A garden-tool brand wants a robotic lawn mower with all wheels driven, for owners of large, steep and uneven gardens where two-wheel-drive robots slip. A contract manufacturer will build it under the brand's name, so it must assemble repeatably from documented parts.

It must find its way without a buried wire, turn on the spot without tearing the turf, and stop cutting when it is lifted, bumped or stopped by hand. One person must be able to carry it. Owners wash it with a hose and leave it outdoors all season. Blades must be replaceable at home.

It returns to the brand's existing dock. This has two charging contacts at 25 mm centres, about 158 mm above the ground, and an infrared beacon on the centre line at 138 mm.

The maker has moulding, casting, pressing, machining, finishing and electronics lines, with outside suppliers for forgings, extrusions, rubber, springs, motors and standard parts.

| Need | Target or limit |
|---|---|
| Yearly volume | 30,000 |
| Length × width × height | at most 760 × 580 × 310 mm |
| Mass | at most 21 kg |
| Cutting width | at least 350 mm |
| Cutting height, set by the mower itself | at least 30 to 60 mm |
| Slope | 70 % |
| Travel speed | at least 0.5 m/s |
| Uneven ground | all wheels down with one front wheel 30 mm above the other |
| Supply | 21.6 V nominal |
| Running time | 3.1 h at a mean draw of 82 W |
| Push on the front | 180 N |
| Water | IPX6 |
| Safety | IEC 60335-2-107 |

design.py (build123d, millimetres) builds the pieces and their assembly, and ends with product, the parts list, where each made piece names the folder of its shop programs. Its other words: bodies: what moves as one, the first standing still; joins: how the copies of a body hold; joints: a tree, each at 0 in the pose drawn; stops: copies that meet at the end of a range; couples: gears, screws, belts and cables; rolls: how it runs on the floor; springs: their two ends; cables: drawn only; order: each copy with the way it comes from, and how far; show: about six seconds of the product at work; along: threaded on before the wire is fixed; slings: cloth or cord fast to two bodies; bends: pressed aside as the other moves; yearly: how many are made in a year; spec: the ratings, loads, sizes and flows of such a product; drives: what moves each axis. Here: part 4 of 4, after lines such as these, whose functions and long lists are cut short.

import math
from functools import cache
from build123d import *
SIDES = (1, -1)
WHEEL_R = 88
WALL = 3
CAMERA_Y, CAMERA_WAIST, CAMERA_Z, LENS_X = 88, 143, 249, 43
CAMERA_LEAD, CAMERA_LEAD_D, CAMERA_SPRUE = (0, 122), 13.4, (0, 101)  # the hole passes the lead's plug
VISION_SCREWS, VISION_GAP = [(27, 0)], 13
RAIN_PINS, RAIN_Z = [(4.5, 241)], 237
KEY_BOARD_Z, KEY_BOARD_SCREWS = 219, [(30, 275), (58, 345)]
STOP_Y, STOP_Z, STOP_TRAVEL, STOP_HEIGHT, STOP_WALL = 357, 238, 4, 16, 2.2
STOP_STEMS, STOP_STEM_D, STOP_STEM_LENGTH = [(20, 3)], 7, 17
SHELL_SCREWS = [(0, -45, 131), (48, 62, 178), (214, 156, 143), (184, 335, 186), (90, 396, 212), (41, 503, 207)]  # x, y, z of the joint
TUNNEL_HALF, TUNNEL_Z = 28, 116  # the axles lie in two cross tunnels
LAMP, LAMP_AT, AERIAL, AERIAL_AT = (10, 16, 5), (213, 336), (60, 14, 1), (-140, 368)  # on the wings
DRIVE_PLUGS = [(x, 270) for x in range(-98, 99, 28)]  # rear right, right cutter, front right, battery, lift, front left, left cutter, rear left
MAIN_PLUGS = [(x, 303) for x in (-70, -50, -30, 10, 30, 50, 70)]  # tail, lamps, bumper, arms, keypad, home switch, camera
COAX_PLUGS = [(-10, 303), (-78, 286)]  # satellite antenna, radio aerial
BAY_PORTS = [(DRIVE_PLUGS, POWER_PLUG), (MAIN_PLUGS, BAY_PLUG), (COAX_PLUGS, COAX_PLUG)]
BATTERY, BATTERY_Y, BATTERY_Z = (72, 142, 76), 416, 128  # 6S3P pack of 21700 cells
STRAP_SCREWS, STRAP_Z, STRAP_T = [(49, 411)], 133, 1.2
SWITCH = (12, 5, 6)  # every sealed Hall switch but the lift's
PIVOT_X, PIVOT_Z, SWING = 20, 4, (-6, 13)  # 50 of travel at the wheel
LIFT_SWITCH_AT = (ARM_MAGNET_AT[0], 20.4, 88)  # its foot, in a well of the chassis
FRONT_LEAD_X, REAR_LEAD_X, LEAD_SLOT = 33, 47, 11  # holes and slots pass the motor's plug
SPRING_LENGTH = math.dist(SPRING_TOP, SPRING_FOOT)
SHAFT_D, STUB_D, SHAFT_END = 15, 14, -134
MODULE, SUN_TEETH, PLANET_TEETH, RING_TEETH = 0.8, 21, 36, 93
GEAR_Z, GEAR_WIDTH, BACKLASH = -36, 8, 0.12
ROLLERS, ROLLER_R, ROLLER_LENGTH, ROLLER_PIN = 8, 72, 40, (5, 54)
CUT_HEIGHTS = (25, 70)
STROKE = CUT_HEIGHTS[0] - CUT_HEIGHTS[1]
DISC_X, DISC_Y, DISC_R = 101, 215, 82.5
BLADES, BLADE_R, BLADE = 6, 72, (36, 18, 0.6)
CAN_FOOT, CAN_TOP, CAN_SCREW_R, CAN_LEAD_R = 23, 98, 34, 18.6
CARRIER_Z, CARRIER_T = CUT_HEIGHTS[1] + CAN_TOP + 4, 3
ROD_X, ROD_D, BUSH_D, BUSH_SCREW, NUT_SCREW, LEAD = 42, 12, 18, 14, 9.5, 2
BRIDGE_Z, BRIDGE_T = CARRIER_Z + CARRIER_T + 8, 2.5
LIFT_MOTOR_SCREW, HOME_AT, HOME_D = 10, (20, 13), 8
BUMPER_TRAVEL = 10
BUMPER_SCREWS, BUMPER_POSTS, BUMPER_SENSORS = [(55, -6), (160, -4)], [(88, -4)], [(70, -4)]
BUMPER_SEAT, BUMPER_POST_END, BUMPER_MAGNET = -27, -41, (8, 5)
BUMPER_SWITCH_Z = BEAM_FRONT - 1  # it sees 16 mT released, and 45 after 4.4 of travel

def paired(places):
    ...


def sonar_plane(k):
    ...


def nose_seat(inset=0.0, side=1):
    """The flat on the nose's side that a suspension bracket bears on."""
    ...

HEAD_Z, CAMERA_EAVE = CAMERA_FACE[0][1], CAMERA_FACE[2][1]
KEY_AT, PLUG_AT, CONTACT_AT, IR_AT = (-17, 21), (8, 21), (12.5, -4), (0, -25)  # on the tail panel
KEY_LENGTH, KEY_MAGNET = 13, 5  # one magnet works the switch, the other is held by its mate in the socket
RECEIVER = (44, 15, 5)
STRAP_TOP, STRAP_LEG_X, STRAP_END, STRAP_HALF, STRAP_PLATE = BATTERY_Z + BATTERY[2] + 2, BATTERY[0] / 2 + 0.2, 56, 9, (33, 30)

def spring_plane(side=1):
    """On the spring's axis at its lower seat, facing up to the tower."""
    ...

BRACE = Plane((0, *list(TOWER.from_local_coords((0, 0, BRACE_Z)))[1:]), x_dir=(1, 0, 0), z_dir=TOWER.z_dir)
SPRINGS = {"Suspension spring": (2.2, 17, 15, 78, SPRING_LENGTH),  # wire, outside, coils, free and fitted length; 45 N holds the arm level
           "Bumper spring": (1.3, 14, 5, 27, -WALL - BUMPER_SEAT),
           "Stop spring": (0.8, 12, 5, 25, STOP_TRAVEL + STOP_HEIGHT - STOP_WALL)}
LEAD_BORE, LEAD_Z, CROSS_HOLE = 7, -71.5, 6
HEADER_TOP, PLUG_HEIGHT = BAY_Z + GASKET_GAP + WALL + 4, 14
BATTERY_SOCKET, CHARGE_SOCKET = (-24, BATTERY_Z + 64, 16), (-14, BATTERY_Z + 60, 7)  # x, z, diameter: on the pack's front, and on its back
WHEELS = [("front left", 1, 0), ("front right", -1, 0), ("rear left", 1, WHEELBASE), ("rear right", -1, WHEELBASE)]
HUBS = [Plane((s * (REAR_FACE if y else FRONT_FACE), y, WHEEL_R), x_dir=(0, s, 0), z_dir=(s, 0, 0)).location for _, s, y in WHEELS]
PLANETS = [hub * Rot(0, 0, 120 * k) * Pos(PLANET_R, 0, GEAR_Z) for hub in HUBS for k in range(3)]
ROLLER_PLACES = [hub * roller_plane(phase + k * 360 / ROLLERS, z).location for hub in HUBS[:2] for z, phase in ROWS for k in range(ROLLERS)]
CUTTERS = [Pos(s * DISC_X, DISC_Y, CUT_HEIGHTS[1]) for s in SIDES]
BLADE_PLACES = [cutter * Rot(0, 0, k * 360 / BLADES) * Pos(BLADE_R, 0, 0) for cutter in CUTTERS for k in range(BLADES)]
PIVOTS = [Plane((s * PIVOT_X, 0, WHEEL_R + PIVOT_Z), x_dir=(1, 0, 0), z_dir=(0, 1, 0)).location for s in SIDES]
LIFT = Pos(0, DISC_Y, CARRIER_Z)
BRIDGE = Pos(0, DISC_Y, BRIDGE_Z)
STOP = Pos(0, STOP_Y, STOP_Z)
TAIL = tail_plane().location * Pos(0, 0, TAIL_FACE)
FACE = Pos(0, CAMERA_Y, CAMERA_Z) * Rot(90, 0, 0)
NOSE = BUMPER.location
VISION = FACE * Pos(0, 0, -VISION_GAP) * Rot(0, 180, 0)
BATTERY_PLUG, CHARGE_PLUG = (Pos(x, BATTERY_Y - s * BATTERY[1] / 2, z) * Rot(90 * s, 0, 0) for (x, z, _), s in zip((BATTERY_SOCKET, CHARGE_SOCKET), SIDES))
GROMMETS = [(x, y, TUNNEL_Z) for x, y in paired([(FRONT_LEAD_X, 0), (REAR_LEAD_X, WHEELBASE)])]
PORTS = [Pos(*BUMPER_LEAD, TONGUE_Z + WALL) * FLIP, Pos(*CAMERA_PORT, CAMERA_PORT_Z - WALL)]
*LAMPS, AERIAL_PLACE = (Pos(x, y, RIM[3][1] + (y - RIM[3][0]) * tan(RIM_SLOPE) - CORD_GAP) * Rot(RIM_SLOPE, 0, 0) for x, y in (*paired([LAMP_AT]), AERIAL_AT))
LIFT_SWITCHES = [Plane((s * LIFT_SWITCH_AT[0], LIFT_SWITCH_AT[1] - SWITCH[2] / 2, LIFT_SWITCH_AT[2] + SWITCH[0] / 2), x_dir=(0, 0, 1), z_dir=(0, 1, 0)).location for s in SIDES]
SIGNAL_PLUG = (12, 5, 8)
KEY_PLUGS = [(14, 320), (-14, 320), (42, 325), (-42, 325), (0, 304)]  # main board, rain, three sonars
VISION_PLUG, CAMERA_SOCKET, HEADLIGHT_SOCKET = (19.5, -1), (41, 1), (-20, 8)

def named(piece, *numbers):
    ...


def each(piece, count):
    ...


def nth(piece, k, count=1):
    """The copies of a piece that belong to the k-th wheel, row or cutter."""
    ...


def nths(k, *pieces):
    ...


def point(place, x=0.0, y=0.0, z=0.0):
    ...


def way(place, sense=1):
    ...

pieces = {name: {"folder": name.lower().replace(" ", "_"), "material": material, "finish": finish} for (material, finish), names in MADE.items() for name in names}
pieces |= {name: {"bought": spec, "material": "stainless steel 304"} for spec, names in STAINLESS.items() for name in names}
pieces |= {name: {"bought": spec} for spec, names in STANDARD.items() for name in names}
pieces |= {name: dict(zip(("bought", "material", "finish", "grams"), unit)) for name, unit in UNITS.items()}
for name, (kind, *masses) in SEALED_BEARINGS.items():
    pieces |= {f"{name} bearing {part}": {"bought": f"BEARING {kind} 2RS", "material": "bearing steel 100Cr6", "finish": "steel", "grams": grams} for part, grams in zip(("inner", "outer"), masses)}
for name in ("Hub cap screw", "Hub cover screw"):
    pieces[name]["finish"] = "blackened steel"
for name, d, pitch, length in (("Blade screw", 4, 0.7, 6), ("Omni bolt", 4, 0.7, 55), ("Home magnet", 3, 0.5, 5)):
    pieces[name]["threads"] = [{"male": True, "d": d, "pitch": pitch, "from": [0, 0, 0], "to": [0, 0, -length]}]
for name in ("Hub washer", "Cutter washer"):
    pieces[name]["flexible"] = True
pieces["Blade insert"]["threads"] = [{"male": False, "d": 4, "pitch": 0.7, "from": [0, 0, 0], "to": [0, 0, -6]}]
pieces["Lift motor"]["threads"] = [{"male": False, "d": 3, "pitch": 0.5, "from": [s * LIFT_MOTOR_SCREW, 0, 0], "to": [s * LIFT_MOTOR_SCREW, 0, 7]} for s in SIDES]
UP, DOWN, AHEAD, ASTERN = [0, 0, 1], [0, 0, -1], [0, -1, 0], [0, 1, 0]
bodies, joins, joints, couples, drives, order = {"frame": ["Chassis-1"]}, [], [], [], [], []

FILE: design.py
def join(kind, first, second):
    """Pairs of copies; a single copy goes with each of the others."""
    first, second = ([c] if isinstance(c, str) else c for c in (first, second))
    count = max(len(first), len(second))
    joins.extend([first[k * len(first) // count], second[k * len(second) // count], kind] for k in range(count))


def joint(name, kind, on, members, at, axis, **more):
    bodies[name] = members
    joints.append({"name": name, "type": kind, "on": on, "moves": name, "at": at, "axis": axis, **more})


def put(what, source=None, travel=40, **more):
    return {"put": [what] if isinstance(what, str) else what, **({"from": list(source), "travel": travel} if source else {}), **more}


def group(name, *steps):
    order.append({"group": name, "steps": list(steps)})
    return "@" + name


# Front suspension
AXLE_PARTS = ("Wheel shaft", "Wire sleeve", "Hub connector", "Hub stator", ("Rotor bearing inner", 2), "Planet carrier", ("Planet pin", 3), "Drum bearing inner", "Cover bearing inner", "Hub washer", "Clamp cap", ("Clamp screw", 4))
for k, (side, s) in enumerate((("left", 1), ("right", -1))):
    arm = f"{side.title()} arm-1"
    joint(f"{side} arm", "hinge", "frame", [arm, *nths(k, "Spring seat", "Arm magnet", ("Pivot bush", 2), *AXLE_PARTS)], point(PIVOTS[k]), [0, -s, 0], range=list(SWING),
          lifted=True)  # it drops in a hollow, or when the mower is picked up
    join("glue", nths(k, "Arm magnet", "Lift switch"), [arm, "Chassis-1"])
    join("press", nth("Pivot bush", k, 2), arm)
    join("rests", nth("Spring seat", k), arm)  # its peg locates it, and the spring keeps it down
join("press", each("Pivot pin", 2), "Pivot block-1")  # m6 in H7; the tunnel's walls keep the pins in
join("glue", "Stop pad-1", "Pivot block-1")
join("glue", each("Axle boot", 4), "Chassis-1")

# Hub motors and wheels
for k, (name, s, y) in enumerate(WHEELS):
    hub, carried, out, inward = HUBS[k], "frame" if y else f"{name.split()[1]} arm", [s, 0, 0], [-s, 0, 0]
    wheel, shaft = f"{name} wheel", f"Wheel shaft-{k + 1}"
    shod = nths(k - 2, "Rear rim", "Rear tyre", ("Rim bolt", 4)) if y else nths(k, ("Omni half", 4), "Omni spacer", ("Roller pin", 2 * ROLLERS), ("Omni bolt", 4))
    turning = nths(k, "Hub drum", "Hub cover", "Ring gear", "Drum bearing outer", "Cover bearing outer", "Hub seal", "Hub O-ring", ("Hub cover screw", 4), "Wheel dish", "Trim ring", "Hub cap", ("Hub cap screw", 6))
    joint(wheel, "hinge", carried, turning + shod, point(hub, z=-40), [1, 0, 0])
    joint(f"{name} rotor", "hinge", carried, nths(k, "Hub rotor", "Sun gear", ("Rotor bearing outer", 2)), point(hub, z=-49), [1, 0, 0])
    for n, planet in enumerate(nth("Planet gear", k, 3)):
        joint(f"{name} planet {n + 1}", "hinge", carried, [planet], point(PLANETS[3 * k + n], z=GEAR_WIDTH / 2), [1, 0, 0])
        couples.append({"follows": f"{name} planet {n + 1}", "drive": wheel, "ratio": RING_TEETH / PLANET_TEETH, "between": [planet, *nth("Ring gear", k)]})
    couples.append({"follows": f"{name} rotor", "drive": f"{name} planet 1", "ratio": -PLANET_TEETH / SUN_TEETH, "between": [*nth("Sun gear", k), nth("Planet gear", k, 3)[0]]})
    drives.append({"joint": wheel, "by": nths(k, "Hub stator", "Hub rotor"), "rated": 5, "peak": 10, "speed": round(math.degrees(600 / WHEEL_R)), "brake": False})
    join("glue", nths(k, "Wire sleeve", "Hub stator", ("Rotor bearing inner", 2)), shaft)
    join("press", nths(k, "Hub connector", "Planet carrier"), shaft)
    join("press", nths(k, "Sun gear", ("Rotor bearing outer", 2)), nth("Hub rotor", k))
    join("press", nth("Planet pin", k, 3), nth("Planet carrier", k))
    join("press", nths(k, "Ring gear", "Drum bearing outer"), nth("Hub drum", k))
    join("press", nths(k, "Hub seal", "Cover bearing outer"), nth("Hub cover", k))
    join("glue", nth("Trim ring", k), nth("Wheel dish", k))

    rotor = group(f"{name} rotor", put(nth("Hub rotor", k)), *(put([a, b], inward) for a, b in zip(nth("Rotor bearing inner", k, 2), nth("Rotor bearing outer", k, 2))), put(nth("Sun gear", k), out, 20))
    planets = group(f"{name} planets", put(nth("Planet carrier", k)), put(nth("Planet gear", k, 3), inward, 20), put(nth("Planet pin", k, 3), inward, 20))
    drum = group(f"{name} drum", put(nth("Hub drum", k)), put(nths(k, "Drum bearing inner", "Drum bearing outer"), inward, 70), put(nth("Ring gear", k), inward, 60))
    cover = group(f"{name} cover", put(nth("Hub cover", k)), put(nth("Hub seal", k), out, 30), put(nths(k, "Cover bearing inner", "Cover bearing outer"), out, 30), put(nth("Hub O-ring", k), out, 10))
    dish = group(f"{name} dish", put(nth("Wheel dish", k)), put(nth("Trim ring", k), out, 10))
    steps = [put(shaft), put(nth("Wire sleeve", k), DOWN, 15), put(nth("Hub stator", k), out, 70), put(nth("Hub connector", k), inward, 20), put(rotor, out, 70), put(planets, out, 40), put(drum, out, 80),
             put(nth("Hub washer", k), inward, 80), put(cover, inward, 100), put(nth("Hub cover screw", k, 4), inward, 30)]
    if y:
        join("press", nth("Rear tyre", k - 2), nth("Rear rim", k - 2))
        steps += [put(nth("Rear rim", k - 2), out, 90), put(nth("Rim bolt", k - 2, 4), out, 80), put(nth("Rear tyre", k - 2), out, 90)]
    else:
        for row in (2 * k, 2 * k + 1):
            rollers = []
            for n in range(row * ROLLERS, (row + 1) * ROLLERS):
                joint(f"roller {n + 1}", "hinge", wheel, nths(n, "Roller", "Roller core"), point(ROLLER_PLACES[n]), way(ROLLER_PLACES[n]))
                join("overmould", nth("Roller", n), nth("Roller core", n))
                rollers.append(group(f"roller {n + 1}", put(nth("Roller core", n)), put(nth("Roller", n), way(ROLLER_PLACES[n]), 60), put(nth("Roller pin", n), way(ROLLER_PLACES[n]), 60)))
            lower, upper = nth("Omni half", row, 2)
            steps += [put(lower, out, 70), *(put(roller, out, 70) for roller in rollers), put(upper, out, 70), put(nth("Omni bolt", k, 4), out, 70) if row % 2 else put(nth("Omni spacer", k), out, 60)]
    group(wheel, *steps, put(dish, out, 30), put(nth("Hub cap", k), out, 30), put(nth("Hub cap screw", k, 6), out, 30))

# Lift and cutters
CAN_PARTS = ("Cutter can", "Can lid", "Can O-ring", "Cuff tie", "Can grommet", ("Can screw", 4), "Cutter stator", ("Cutter bearing outer", 2), "Cutter washer", "Cutter seal", "Linear bush",
             "Blade shield", ("Shield screw", 4))
joint("lift", "slide", "frame", ["Lift carrier-1", "Lift nut-1", "Home magnet-1", *each("Lift screw", 6), *nths(0, *CAN_PARTS), *nths(1, *CAN_PARTS)], point(LIFT), UP, range=[STROKE, 0])
joint("lead screw", "hinge", "frame", ["Lead screw-1"], point(BRIDGE), UP)
couples.append({"follows": "lead screw", "drive": "lift", "ratio": -360 / LEAD, "between": ["Lead screw-1", "Lift nut-1"], "unit": True})
drives.append({"joint": "lift", "by": ["Lift motor-1", "Lead screw-1"], "rated": 100, "peak": 200, "speed": 3, "brake": False})
join("press", each("Stay nut", 2), "Lift bridge-1")
join("glue", "Home switch-1", "Lift bridge-1")
join("press", each("Cutter bellows", 2), "Chassis-1")
join("clamp", each("Collar tie", 2), each("Cutter bellows", 2))
join("clamp", each("Cuff tie", 2), each("Cutter bellows", 2))
cutters = []
for k, side in enumerate(("left", "right")):
    disc = f"{side} disc"
    joint(disc, "hinge", "lift", nths(k, "Cutter shaft", "Cutter rotor", ("Cutter bearing inner", 2), "Disc hub", "Hub set screw", "Disc", ("Disc screw", 3), ("Blade insert", BLADES), ("Blade screw", BLADES)), point(CUTTERS[k], z=60), UP)
    drives.append({"joint": disc, "by": nths(k, "Cutter stator", "Cutter rotor"), "rated": 0.5, "peak": 1, "speed": 18000, "brake": False})
    for n in range(k * BLADES, (k + 1) * BLADES):
        joint(f"blade {n + 1}", "hinge", disc, nth("Blade", n), point(BLADE_PLACES[n]), UP)
    lower, upper = zip(nth("Cutter bearing inner", k, 2), nth("Cutter bearing outer", k, 2))
    join("glue", nths(k, "Cutter rotor", "Cutter stator"), nths(k, "Cutter shaft", "Cutter can"))
    join("press", nth("Cutter bearing inner", k, 2), nth("Cutter shaft", k))
    join("press", nths(k, "Cutter seal", "Can grommet"), nths(k, "Cutter can", "Can lid"))
    join("press", nth("Blade insert", k, BLADES), nth("Disc", k))  # knurled and melted in
    spindle = group(f"{side} spindle", put(nth("Cutter shaft", k)), put(nth("Cutter rotor", k), UP, 60), put(list(upper), UP, 20), put(list(lower), DOWN, 40))
    cutters.append(group(f"{side} cutter", put(nth("Cutter can", k)), put(nth("Cutter seal", k), UP, 90), put(nth("Cutter stator", k), UP, 70), put(spindle, UP, 110),
                         put(nths(k, "Can O-ring", "Cutter washer"), UP, 20), put(nth("Can lid", k), UP, 20), put(nth("Can grommet", k), UP, 20), put(nth("Disc hub", k), DOWN, 30), put(nth("Hub set screw", k), AHEAD, 30)))
    group(disc, put(nth("Disc", k)), put(nth("Blade insert", k, BLADES), DOWN, 15), put(nth("Blade", k, BLADES), DOWN, 15), put(nth("Blade screw", k, BLADES), DOWN, 15))
group("carrier", put("Lift carrier-1"), put([*each("Linear bush", 2), "Lift nut-1"], DOWN), put(each("Lift screw", 6), DOWN), put("Home magnet-1", UP), *(put(c, DOWN) for c in cutters), put(each("Can screw", 8), UP))
group("lift drive", put("Lift bridge-1"), put(each("Stay nut", 2), UP, 10), put(["Lift motor-1", "Lead screw-1"], UP, 100), put(named("Lift screw", 7, 8), DOWN, 100), put("Home switch-1", UP))

# Bumper, stop button and key
joint("bumper", "slide", "frame", ["Bumper back-1", "Bumper face-1", *each("Bumper face screw", 4), *each("Bumper washer", 2), *each("Beam screw", 2), *each("Bumper magnet", 2)], point(NOSE), ASTERN, range=[0, BUMPER_TRAVEL])
joint("stop button", "slide", "frame", ["Stop cap-1", *each("Stop washer", 2), *each("Stop screw", 2), "Stop magnet-1"], point(STOP), DOWN, range=[0, STOP_TRAVEL])
joint("key", "slide", "frame", ["Safety key-1", *each("Key magnet", 2)], point(TAIL, *KEY_AT), way(TAIL), range=[0, 20], loose=True)
join("glue", each("Bumper magnet", 2), "Bumper back-1")
join("glue", each("Bumper switch", 2) + each("Bumper buffer", 4), "Bumper beam-1")
join("glue", "Stop magnet-1", "Stop cap-1")
join("glue", each("Key magnet", 2), "Safety key-1")
group("bumper front", put("Bumper back-1"), put(each("Bumper magnet", 2), ASTERN), put("Bumper face-1", AHEAD), put(each("Bumper face screw", 4), ASTERN), put(each("Bumper spring", 2), ASTERN))
group("bumper", put("Bumper beam-1"), put(each("Bumper switch", 2), ASTERN), put("Bumper tongue-1", ASTERN), put(each("Beam bolt", 2) + each("Bumper buffer", 4), AHEAD),
      put("@bumper front", AHEAD, 50), put(each("Bumper washer", 2), ASTERN), put(each("Beam screw", 2), ASTERN))
group("key", put("Safety key-1"), put(each("Key magnet", 2), way(TAIL, -1)))

# Chassis, shell and camera
join("weld", ["Left flank-1", "Right flank-1", "Tail panel-1"], "Chassis-1")  # by ultrasound; the rib that melts away isn't drawn
join("glue", [*each("Charging contact", 2), "Infrared window-1", "Docking receiver-1", "Key switch-1", "Socket magnet-1"], "Tail panel-1")
join("press", "Service plug-1", "Tail panel-1")
join("press", each("Grommet", len(GROMMETS)), "Chassis-1")
join("press", each("Body connector", 2), ["Chassis-1", "Shell-1"])
join("glue", [*each("Side lamp", 2), "Radio aerial-1"], "Chassis-1")
join("glue", ["Satellite antenna-1", "Battery pad-1"], "Battery strap-1")
join("press", ["Battery plug-1", "Charge plug-1"], "Battery-1")  # held by their locking rings
join("glue", "Vent-1", "Bay lid-1")
BAY_PLUGS = [copy for kind, (places, _) in zip(("Power", "Bay", "Antenna"), BAY_PORTS) for copy in each(f"{kind} plug", len(places))]
join("press", BAY_PLUGS, [copy.replace("plug", "header") for copy in BAY_PLUGS])  # their latches aren't drawn
join("glue", ["Left lens-1", "Right lens-1", "Keypad-1"], "Shell-1")
join("press", [*each("Sonar sleeve", 3), *each("Rain electrode", 2)], "Shell-1")
join("press", each("Sonar", 3), each("Sonar sleeve", 3))
join("press", "Camera grommet-1", "Camera base-1")
join("glue", "Thermal pad-1", "Processor module-1")
join("glue", ["Camera cap-1", "Camera window-1"], "Camera body-1")
join("glue", [*each("Camera module", 2), "Headlight-1"], "Camera window-1")
SOCKETS = {"Drive board": [*each("Power header", len(DRIVE_PLUGS)), "Board link-1"], "Main board": each("Bay header", len(MAIN_PLUGS)) + each("Antenna header", 2),
           "Keypad board": each("Signal plug", len(KEY_PLUGS)), "Vision board": [*named("Signal plug", len(KEY_PLUGS) + 1), "Processor module-1"]}
for (pcb, sockets), source in zip(SOCKETS.items(), (UP, UP, DOWN, ASTERN)):
    join("solder", sockets, pcb + "-1")
    group(pcb.lower(), put(pcb + "-1"), put(sockets, source, 20))
group("tail panel", put("Tail panel-1"), put([*each("Charging contact", 2), "Infrared window-1", "Service plug-1"], way(TAIL)), put(["Docking receiver-1", "Key switch-1", "Socket magnet-1"], way(TAIL, -1)))
group("lid", put("Bay lid-1"), put("Vent-1", UP))
group("strap", put("Battery strap-1"), put("Battery pad-1", DOWN, 90), put("Satellite antenna-1", UP))
group("stop cap", put("Stop cap-1"), put(["Stop magnet-1", *each("Stop spring", 2)], DOWN))
group("camera face", put("Camera window-1"), put([*each("Camera module", 2), "Headlight-1"], ASTERN), put("@vision board", ASTERN), put([*each("Vision board screw", 2), "Thermal pad-1"], ASTERN))
group("camera", put("Camera base-1"), put("Camera grommet-1", UP), put("Camera body-1", UP), put(each("Camera neck screw", 4), DOWN), put("@camera face", AHEAD),
      put("Camera cover-1", ASTERN), put(each("Camera cover screw", 2), ASTERN), put("Camera cap-1", UP))  # the cover lies on a bead of sealant, which isn't drawn
group("shell", put("Shell-1"), put("Left lens-1", [1, 0, 0]), put("Right lens-1", [-1, 0, 0]), put("Body connector-2", DOWN),
      *(put(nth(piece, k), way(sonar_plane(k).location), 30) for k in range(3) for piece in ("Sonar sleeve", "Sonar")),
      put([*each("Rain electrode", 2), "Keypad-1"], UP), put("@stop cap", UP), put(each("Stop washer", 2), DOWN), put(each("Stop screw", 2), DOWN),
      put("@keypad board", DOWN, 120), put(each("Keypad board screw", 4), DOWN), put("Strut brace-1", DOWN, 70),
      *(step for k, (side, s) in enumerate((("Left", 1), ("Right", -1))) for out in [nose_seat(0, s).z_dir]
        for step in (put(f"{side} bracket-1", list(out)), put(nth("Bracket screw", k, 2), path=[list(out * -23), list(out * -23 - BRACE.z_dir * 70)]))))

# Axles
for k, (side, s) in enumerate((("Left", 1), ("Right", -1))):
    bushes = nth("Pivot bush", k, 2)
    group(f"{side.lower()} arm", put(f"{side} arm-1"), put(nth("Arm magnet", k), ASTERN, 15), put(nth("Spring seat", k), list(spring_plane(s).z_dir), 20), put(nth("Axle boot", k), [-s, 0, 0], 90), put(bushes[0], ASTERN, 15), put(bushes[1], AHEAD, 15))
group("front axle", put("Pivot block-1"), put("Stop pad-1", DOWN), put("@left arm", DOWN), put("@right arm", DOWN), put(each("Pivot pin", 2), AHEAD, 60))
group("rear axle", put("Rear axle-1"), put(named("Axle boot", 3, 4), in_place="opened"))  # stretched over the clamps

order += [
    put("Chassis-1"), put(each("Grommet", len(GROMMETS)), DOWN, 70), put(["Body connector-1", *each("Side lamp", 2), "Radio aerial-1", *each("Lift switch", 2)], UP, 60),
    put("Left flank-1", path=[[-3.2, 0, 0], [-3.2, 0, 130]]), put("Right flank-1", path=[[3.2, 0, 0], [3.2, 0, 130]]), put("@tail panel", path=[[0, -6, 0], [0, -6, 110]]),
    put(each("Guide rod", 2), UP, 100), put(each("Rod screw", 2), DOWN), put(each("Cutter bellows", 2), UP, 100), put("@carrier", UP, 130),
    put([*each("Collar tie", 2), *each("Cuff tie", 2)], in_place="tied"), put("@lift drive", UP, 130), put(named("Rod screw", 3, 4), UP), put(each("Stay screw", 2), DOWN),
    put("@drive board", UP, 110), put(each("Board screw", 5), UP, 110), put("@main board", UP, 100), put(named("Board screw", *range(6, 11)), UP, 100),
    put("Bay gasket-1", UP, 80), put("@lid", UP, 80), put(each("Lid screw", 6), UP, 80), put(BAY_PLUGS, UP),
    put("Battery-1", UP, 100), put("@strap", UP, 100), put(each("Strap screw", 2), UP, 100), put("Battery plug-1", AHEAD, 15), put("Charge plug-1", ASTERN, 10),
    put("Rim seal-1", UP, 120), put("@shell", UP, 140), put(each("Shell screw", len(paired([screw[:2] for screw in SHELL_SCREWS]))), DOWN, 160),
    *(put(nth("Suspension spring", k), list(-spring_plane(s).z_dir), 60) for k, s in enumerate(SIDES)), put("@front axle", DOWN, 70), put(each("Pivot block screw", 4), DOWN, 60),
    put("@rear axle", DOWN, 70), put(each("Rear axle screw", 5), DOWN, 60),
    *(put(f"@{name} wheel", [s, 0, 0], 130) for name, s, _ in WHEELS), put(each("Clamp cap", 4), DOWN), put(each("Clamp screw", 16), DOWN),
    put("@bumper", DOWN, 130), put(each("Tongue screw", 4), DOWN),
    put(["Skirt-1", "Tail cover-1"], DOWN, 70), put(each("Cover screw", 8), DOWN), put(["Left guard-1", "Right guard-1"], DOWN, 90), put(each("Guard screw", 6), DOWN),
    put(each("Blade shield", 2), DOWN, 80), put(each("Shield screw", 8), DOWN), put("@left disc", DOWN, 80), put("@right disc", DOWN, 80), put(each("Disc screw", 6), DOWN),
    put("@camera", UP), put(each("Camera screw", 4), UP, 20), put("@key", way(TAIL))]


def lead(d, *stations, finish="black rubber"):
    """A cable through stations (point, heading, body); it lies on the frame unless a body is named."""
    return {"d": d, "finish": finish, "through": [[body[0] if body else "frame", list(at), list(heading)] for at, heading, *body in stations]}


def into_bay(at, dx=0):
    """Down into the plug that stands there on the lid."""
    return (at[0] + dx, at[1], HEADER_TOP + PLUG_HEIGHT), DOWN


def into_vision(x, y):
    return point(VISION, x, y, 4.5), AHEAD


def into_keypad(k, dx=0):
    x, y = KEY_PLUGS[k]
    return (x + dx, y, KEY_BOARD_Z - SIGNAL_PLUG[2]), UP


# Rails: the pack gives 21.6 V (25.2 V full), 40 A and 60 A for 10 s, through its protection board and fuse, by a lead of 4 mm2 to the drive board.
#   All drives at their peak take 51 A; the controller reads the sum of the bridges' shunts, and slows the wheels to keep the mean under 30 A.
#   A step-down converter there makes 5 V, 3 A, and each board makes its own 3.3 V from that. The power key starts the converter and the drive
#   board's controller holds it on; switched off, the mower takes under 1 mA. The dock charges at 25.2 V, 6.3 A by the tail contacts and the charge plug.
# Drive board: four three-phase bridges, 5 A peak, for the hub motors, and two, 15 A peak, for the cutters (cores of 1.5 mm2); one lead to each carries
#   its phases, Hall sensors and thermistor. An H-bridge, 1 A, and one lead serve the lift motor and its encoder.
#   The bridges brake by shorting the phases; to stand on a slope, the controller holds the wheels by two of their Hall lines.
# Main board: inputs for the bumper switches, the arms' lift switches, the home switch, the key switch and the docking receiver; a switched lead to
#   the two lamps; coaxial leads to the satellite antenna and the radio aerial; a link each to the drive board, the vision board and the keypad board.
# Vision board: a flat lead to each camera, and a switched one to the headlight.
# Keypad board: the keys, the three sonars, the rain electrodes, and the stop button's two Hall sensors, which close at 17.5 mT at most and open at
#   1 mT at least. They see 28 mT with the button up, and a reversed field when it is pressed. One feeds the stop line, the other reports to the controller.
# Run line: a latch on the main board, which drops when the stop line or the key's line is dead, as with a broken wire or a lost magnet, and stays
#   down until a restart. Without it gates on the drive board brake all six bridges and stop the lift, whatever the controllers do.
# Lift switches: closed while an arm bears weight (over 45 mT), and open at its lower stop (under 25 mT). Either controller brakes the cutters when
#   both open, on any slope. A steep climb unloads the arms too, so steep banks are cut only on the way down.
# The keypad's and the camera's leads have loops, so that the shell can be raised by 140 to reach their plugs.
# The keypad board is lacquered, the leads are tied down in the tub; none of these is drawn
TO_TAIL, TO_LAMPS, TO_BUMPER, TO_ARMS, TO_KEYPAD, TO_HOME, TO_CAMERA = MAIN_PLUGS
cables = [
    lead(9, (point(BATTERY_PLUG, z=17), AHEAD), ((-19, 300, 191), (0.15, -1, -0.1)), into_bay(DRIVE_PLUGS[3])),
    lead(4, ((0, DISC_Y + 10, BRIDGE_Z + BRIDGE_T + 39), ASTERN), into_bay(DRIVE_PLUGS[4])),
    lead(3, (point(BRIDGE, *HOME_AT, BRIDGE_T + 5), UP), ((22, 246, 206), ASTERN), ((42, 290, 196), (0.4, 1, -0.4)), into_bay(TO_HOME)),
    lead(3.5, (point(VISION, *VISION_PLUG, 1.6 + SIGNAL_PLUG[2]), ASTERN), ((-10, 124, 249), (1, 0.3, 0)), ((*CAMERA_LEAD, HEAD_Z + 3), DOWN), ((*CAMERA_LEAD, HEAD_Z - 3), DOWN),
         ((8, 136, 219), (0.5, 1, 0)), ((-4, 146, 220), (-1, 0, 0)), ((-18, 124, 217), AHEAD), (point(PORTS[1], -4.6, 0, 12), (1, 0, 0))),
    lead(3.5, (point(PORTS[1], z=-1.2), DOWN), ((22, 122, 186), (1, 0.6, 0)), ((128, 166, 180), (1, 0.6, 0)), ((158, 230, 182), ASTERN), ((116, 296, 184), (-1, 0.4, 0)), into_bay(TO_CAMERA)),
    lead(1.2, (point(FACE, -HEADLIGHT_SOCKET[0] / 2, 2, -4), ASTERN), (point(VISION, HEADLIGHT_SOCKET[0], 14.3, 1), ASTERN), into_vision(*HEADLIGHT_SOCKET)),
    lead(4, (into_keypad(0)[0], DOWN), ((36, 326, 194), (1, 0, 0)), ((116, 318, 194), (1, -0.3, 0)), ((140, 288, 196), AHEAD), ((110, 264, 202), (-1, 0, 0)), ((52, 296, 188), (-1, 0.5, -0.3)), into_bay(TO_KEYPAD)),
    lead(3, ((0, STRAP_SCREWS[0][1] - 22.5, STRAP_TOP + 6), AHEAD), ((0, 340, 208), AHEAD), into_bay(COAX_PLUGS[0])),
    lead(1.8, (point(AERIAL_PLACE, 0, 0, AERIAL[2]), UP), ((-112, 340, 192), (0.6, -1, 0)), into_bay(COAX_PLUGS[1])),
    lead(4, (point(PORTS[0], z=-1.2), UP), ((-14, -56, 121), (-0.2, 1, 0.2)), ((-16, -26, 125), (0, 1, 0.1)), ((-14, 110, 172), (0, 1, 0.2)), ((-22, DISC_Y, 196), ASTERN), ((-29, 280, 202), (-0.1, 1, 0)), into_bay(TO_BUMPER)),
    lead(2.6, (point(sonar_plane(0).location, z=-14), ASTERN), ((-10, 90, 190), ASTERN), ((-20, DISC_Y, 214), ASTERN), ((-4, 290, 200), (0.3, 1, 0)), into_keypad(4))]
for k, (name, s, y) in enumerate(WHEELS):
    arm, x, hub = "frame" if y else f"{name.split()[1]} arm", s * (REAR_LEAD_X if y else FRONT_LEAD_X), HUBS[k]
    inside = [((x, y, 160), UP), ((x + s * 6, y - 32, 192), (s * 0.3, -1, 0)), ((s * 90, 318, 202), (s * 0.4, -1, 0))] if y else [((x, 13, 138), (0, 1, 0.36)), ((s * 29, 60, 155), (0, 1, 0.33)), ((s * 30, DISC_Y, 200), (0, 1, 0.1))]
    cables += [  # of the stator's nine loose wires, only the three phases are drawn
        *(lead(1.3, (point(hub, u, -19, -67.5), (-s, 0, 0), arm), *((point(hub, u, -r, LEAD_Z), UP, arm) for r in (12, 5)),
               *((point(hub, u, 0, z), (-s, 0, 0), arm) for z in (LEAD_Z - 6, SHAFT_END + 8))) for u in (-1.4, 0, 1.4)),
        lead(5.5, (point(hub, z=SHAFT_END - 17), (-s, 0, 0), arm), ((x + s * 19, y, WHEEL_R), (-s, 0, 0), arm), ((x, y, TUNNEL_Z - 2), UP), ((x, y, TUNNEL_Z + 5), UP), *inside, into_bay(DRIVE_PLUGS[(5, 2, 7, 0)[k]]))]
for k, s in enumerate(SIDES):
    exit_at, switch = (s * DISC_X, DISC_Y + CAN_LEAD_R), point(NOSE, s * BUMPER_SENSORS[0][0], BUMPER_SENSORS[0][1], BUMPER_SWITCH_Z - SWITCH[2])
    tail = ((KEY_AT[0], KEY_AT[1] + KEY_MAGNET, -KEY_LENGTH - 1.5 - SWITCH[2]), (*IR_AT, -2.5 - RECEIVER[2]))[k]
    cables += [
        lead(6.5, ((*exit_at, CUT_HEIGHTS[1] + 84), UP, "lift"), ((*exit_at, CARRIER_Z + 6), UP, "lift"), ((s * DISC_X, 208, 202), AHEAD), ((s * 80, 186, 200), (-s, 0, 0)), ((s * 58, 210, 200), ASTERN),
             ((s * 64, 246, 192), (s * 0.2, 1, -0.4)), into_bay(DRIVE_PLUGS[(6, 1)[k]])),
        lead(2.6, (switch, ASTERN), ((s * 58, -88, 88), (-s, 0.2, -0.5)), ((s * 30, -86, 74), (-s, 0.2, 0)), (point(PORTS[0], s * 4.6, 0, 14), (-s, 0, 0.3))),
        lead(2.6, (point(LIFT_SWITCHES[k], SWITCH[0] / 2, 0, SWITCH[2] / 2), UP), ((s * LIFT_SWITCH_AT[0], LIFT_SWITCH_AT[1], TUNNEL_Z + WALL), UP), ((s * 34, 50, 138), (-s * 0.4, 1, 0.2)),
             ((s * 23, 150, 178), (0, 1, 0.4)), ((s * 22, DISC_Y, 206), (0, 1, 0.1)), ((10 + s * 4, 286, 196), (0, 1, -0.4)), into_bay(TO_ARMS, s * 1.4)),
        lead(0.3, (point(FACE, s * LENS_X, 6.5, -8), UP), (point(FACE, s * CAMERA_SOCKET[0], 11, -VISION_GAP - 1), ASTERN), into_vision(-s * CAMERA_SOCKET[0], CAMERA_SOCKET[1])),
        lead(2.6, (point(sonar_plane(k + 1).location, z=-14), way(sonar_plane(k + 1).location, -1)), ((s * 76, 230, 216), (-s * 0.3, 1, 0)), ((s * 52, 310, 201), (-s * 0.4, 1, 0)), into_keypad(2 + k)),
        lead(2, (point(LAMPS[k], 0, -LAMP[1] / 2, 3.5), AHEAD), ((s * 190, 312, 180), (-s, 0, 0.2)), ((TO_LAMPS[0] + s * 24, 316, 176), (-s, 0, 0)), into_bay(TO_LAMPS, s * 1.4)),
        lead(1.5, ((s * RAIN_PINS[0][0], RAIN_PINS[0][1], RAIN_Z - 11), DOWN), ((s * 2 - 4, 262, 214), ASTERN), ((s * 2 - 10, 312, 204), ASTERN), into_keypad(1, s * 2)),
        lead(2.4, (point(TAIL, s * CONTACT_AT[0], CONTACT_AT[1] + 8.4, -13), AHEAD), ((CHARGE_SOCKET[0] - s * 2, BATTERY_Y + BATTERY[1] / 2 + 11, CHARGE_SOCKET[1] - 5), UP), finish=("red rubber", "black rubber")[k]),
        lead(2.6, (point(TAIL, *tail), AHEAD), ((-24, 492, 174 - 8 * k), (-1, 0, 0.3)), ((-45, 470, 196 - 4 * k), AHEAD), ((-56, 368, 202 - 4 * k), (-0.2, -1, 0)), into_bay(TO_TAIL, s * 1.4))]

product = {
    "name": "All-wheel-drive robotic lawn mower",
    "yearly": 30000,
    "pieces": pieces,
    "bodies": bodies,
    "joins": joins,
    "joints": joints,
    "couples": couples,
    "drives": drives,
    "stops": [*({"joint": f"{side} arm", "at": end, "between": [f"{side.title()} arm-1", "Stop pad-1"]} for side in ("left", "right") for end in SWING),
              {"joint": "lift", "at": 0, "between": ["Linear bush-1", "Lift bridge-1"]}, {"joint": "lift", "at": STROKE, "between": ["Linear bush-1", "Chassis-1"]},
              {"joint": "bumper", "at": 0, "between": ["Bumper washer-1", "Bumper beam-1"]}, {"joint": "bumper", "at": BUMPER_TRAVEL, "between": ["Bumper back-1", "Bumper beam-1"]},
              {"joint": "stop button", "at": 0, "between": ["Stop washer-1", "Shell-1"]}, {"joint": "stop button", "at": STOP_TRAVEL, "between": ["Stop cap-1", "Shell-1"]}],
    "springs": [*({"copy": f"Suspension spring-{k + 1}", "from": [f"{side} arm", point(spring_plane(s).location)], "to": ["frame", point(spring_plane(s).location, z=SPRING_LENGTH)]}
                  for k, (side, s) in enumerate((("left", 1), ("right", -1)))),
                *({"copy": f"Bumper spring-{k + 1}", "from": ["frame", point(NOSE, *at, BUMPER_SEAT)], "to": ["bumper", point(NOSE, *at, -WALL)]} for k, at in enumerate(paired(BUMPER_POSTS))),
                *({"copy": f"Stop spring-{k + 1}", "from": ["frame", point(STOP, *at, -STOP_TRAVEL)], "to": ["stop button", point(STOP, *at, SPRINGS["Stop spring"][4] - STOP_TRAVEL)]} for k, at in enumerate(paired(STOP_STEMS)))],
    "bends": [[buffer, "Bumper back-1"] for buffer in each("Bumper buffer", 4)],
    "slings": [[gaiter, "frame", body] for gaiter, body in zip(each("Cutter bellows", 2) + each("Axle boot", 2), ("lift", "lift", "left arm", "right arm"))],
    "rolls": {"along": AHEAD, "wheels": [[f"{name} wheel", *(nth("Rear tyre", k - 2) if y else nth("Roller", k, 2 * ROLLERS))] for k, (name, _, y) in enumerate(WHEELS)]},
    "cables": cables,
    "order": order,
    "show": [{"move": {"lift": STROKE, "left disc": 360, "right disc": -360}, "seconds": 1.5},
             {"move": {"roll": 500, "left disc": 1800, "right disc": -1800}, "seconds": 3, "steady": True},
             {"move": {"left arm": SWING[1]}, "seconds": 0.5},
             {"move": {"left arm": 0, "right arm": SWING[1]}, "seconds": 0.5},
             {"move": {"right arm": 0, "bumper": BUMPER_TRAVEL}, "seconds": 0.5},
             {"move": {"bumper": 0, "roll": 350, "lift": 0, "left disc": 2160, "right disc": -2160}, "seconds": 1.5}],
    "spec": {"size": [513, 690, 273], "grams": 18600, "volts": 21.6, "watts": 82, "ip": 6, "run_hours": 3.1,  # the mean draw, and IPX6
             "loads": [{"on": "Bumper face-1", "newtons": 180, "way": ASTERN}]}}  # all four wheels pushing
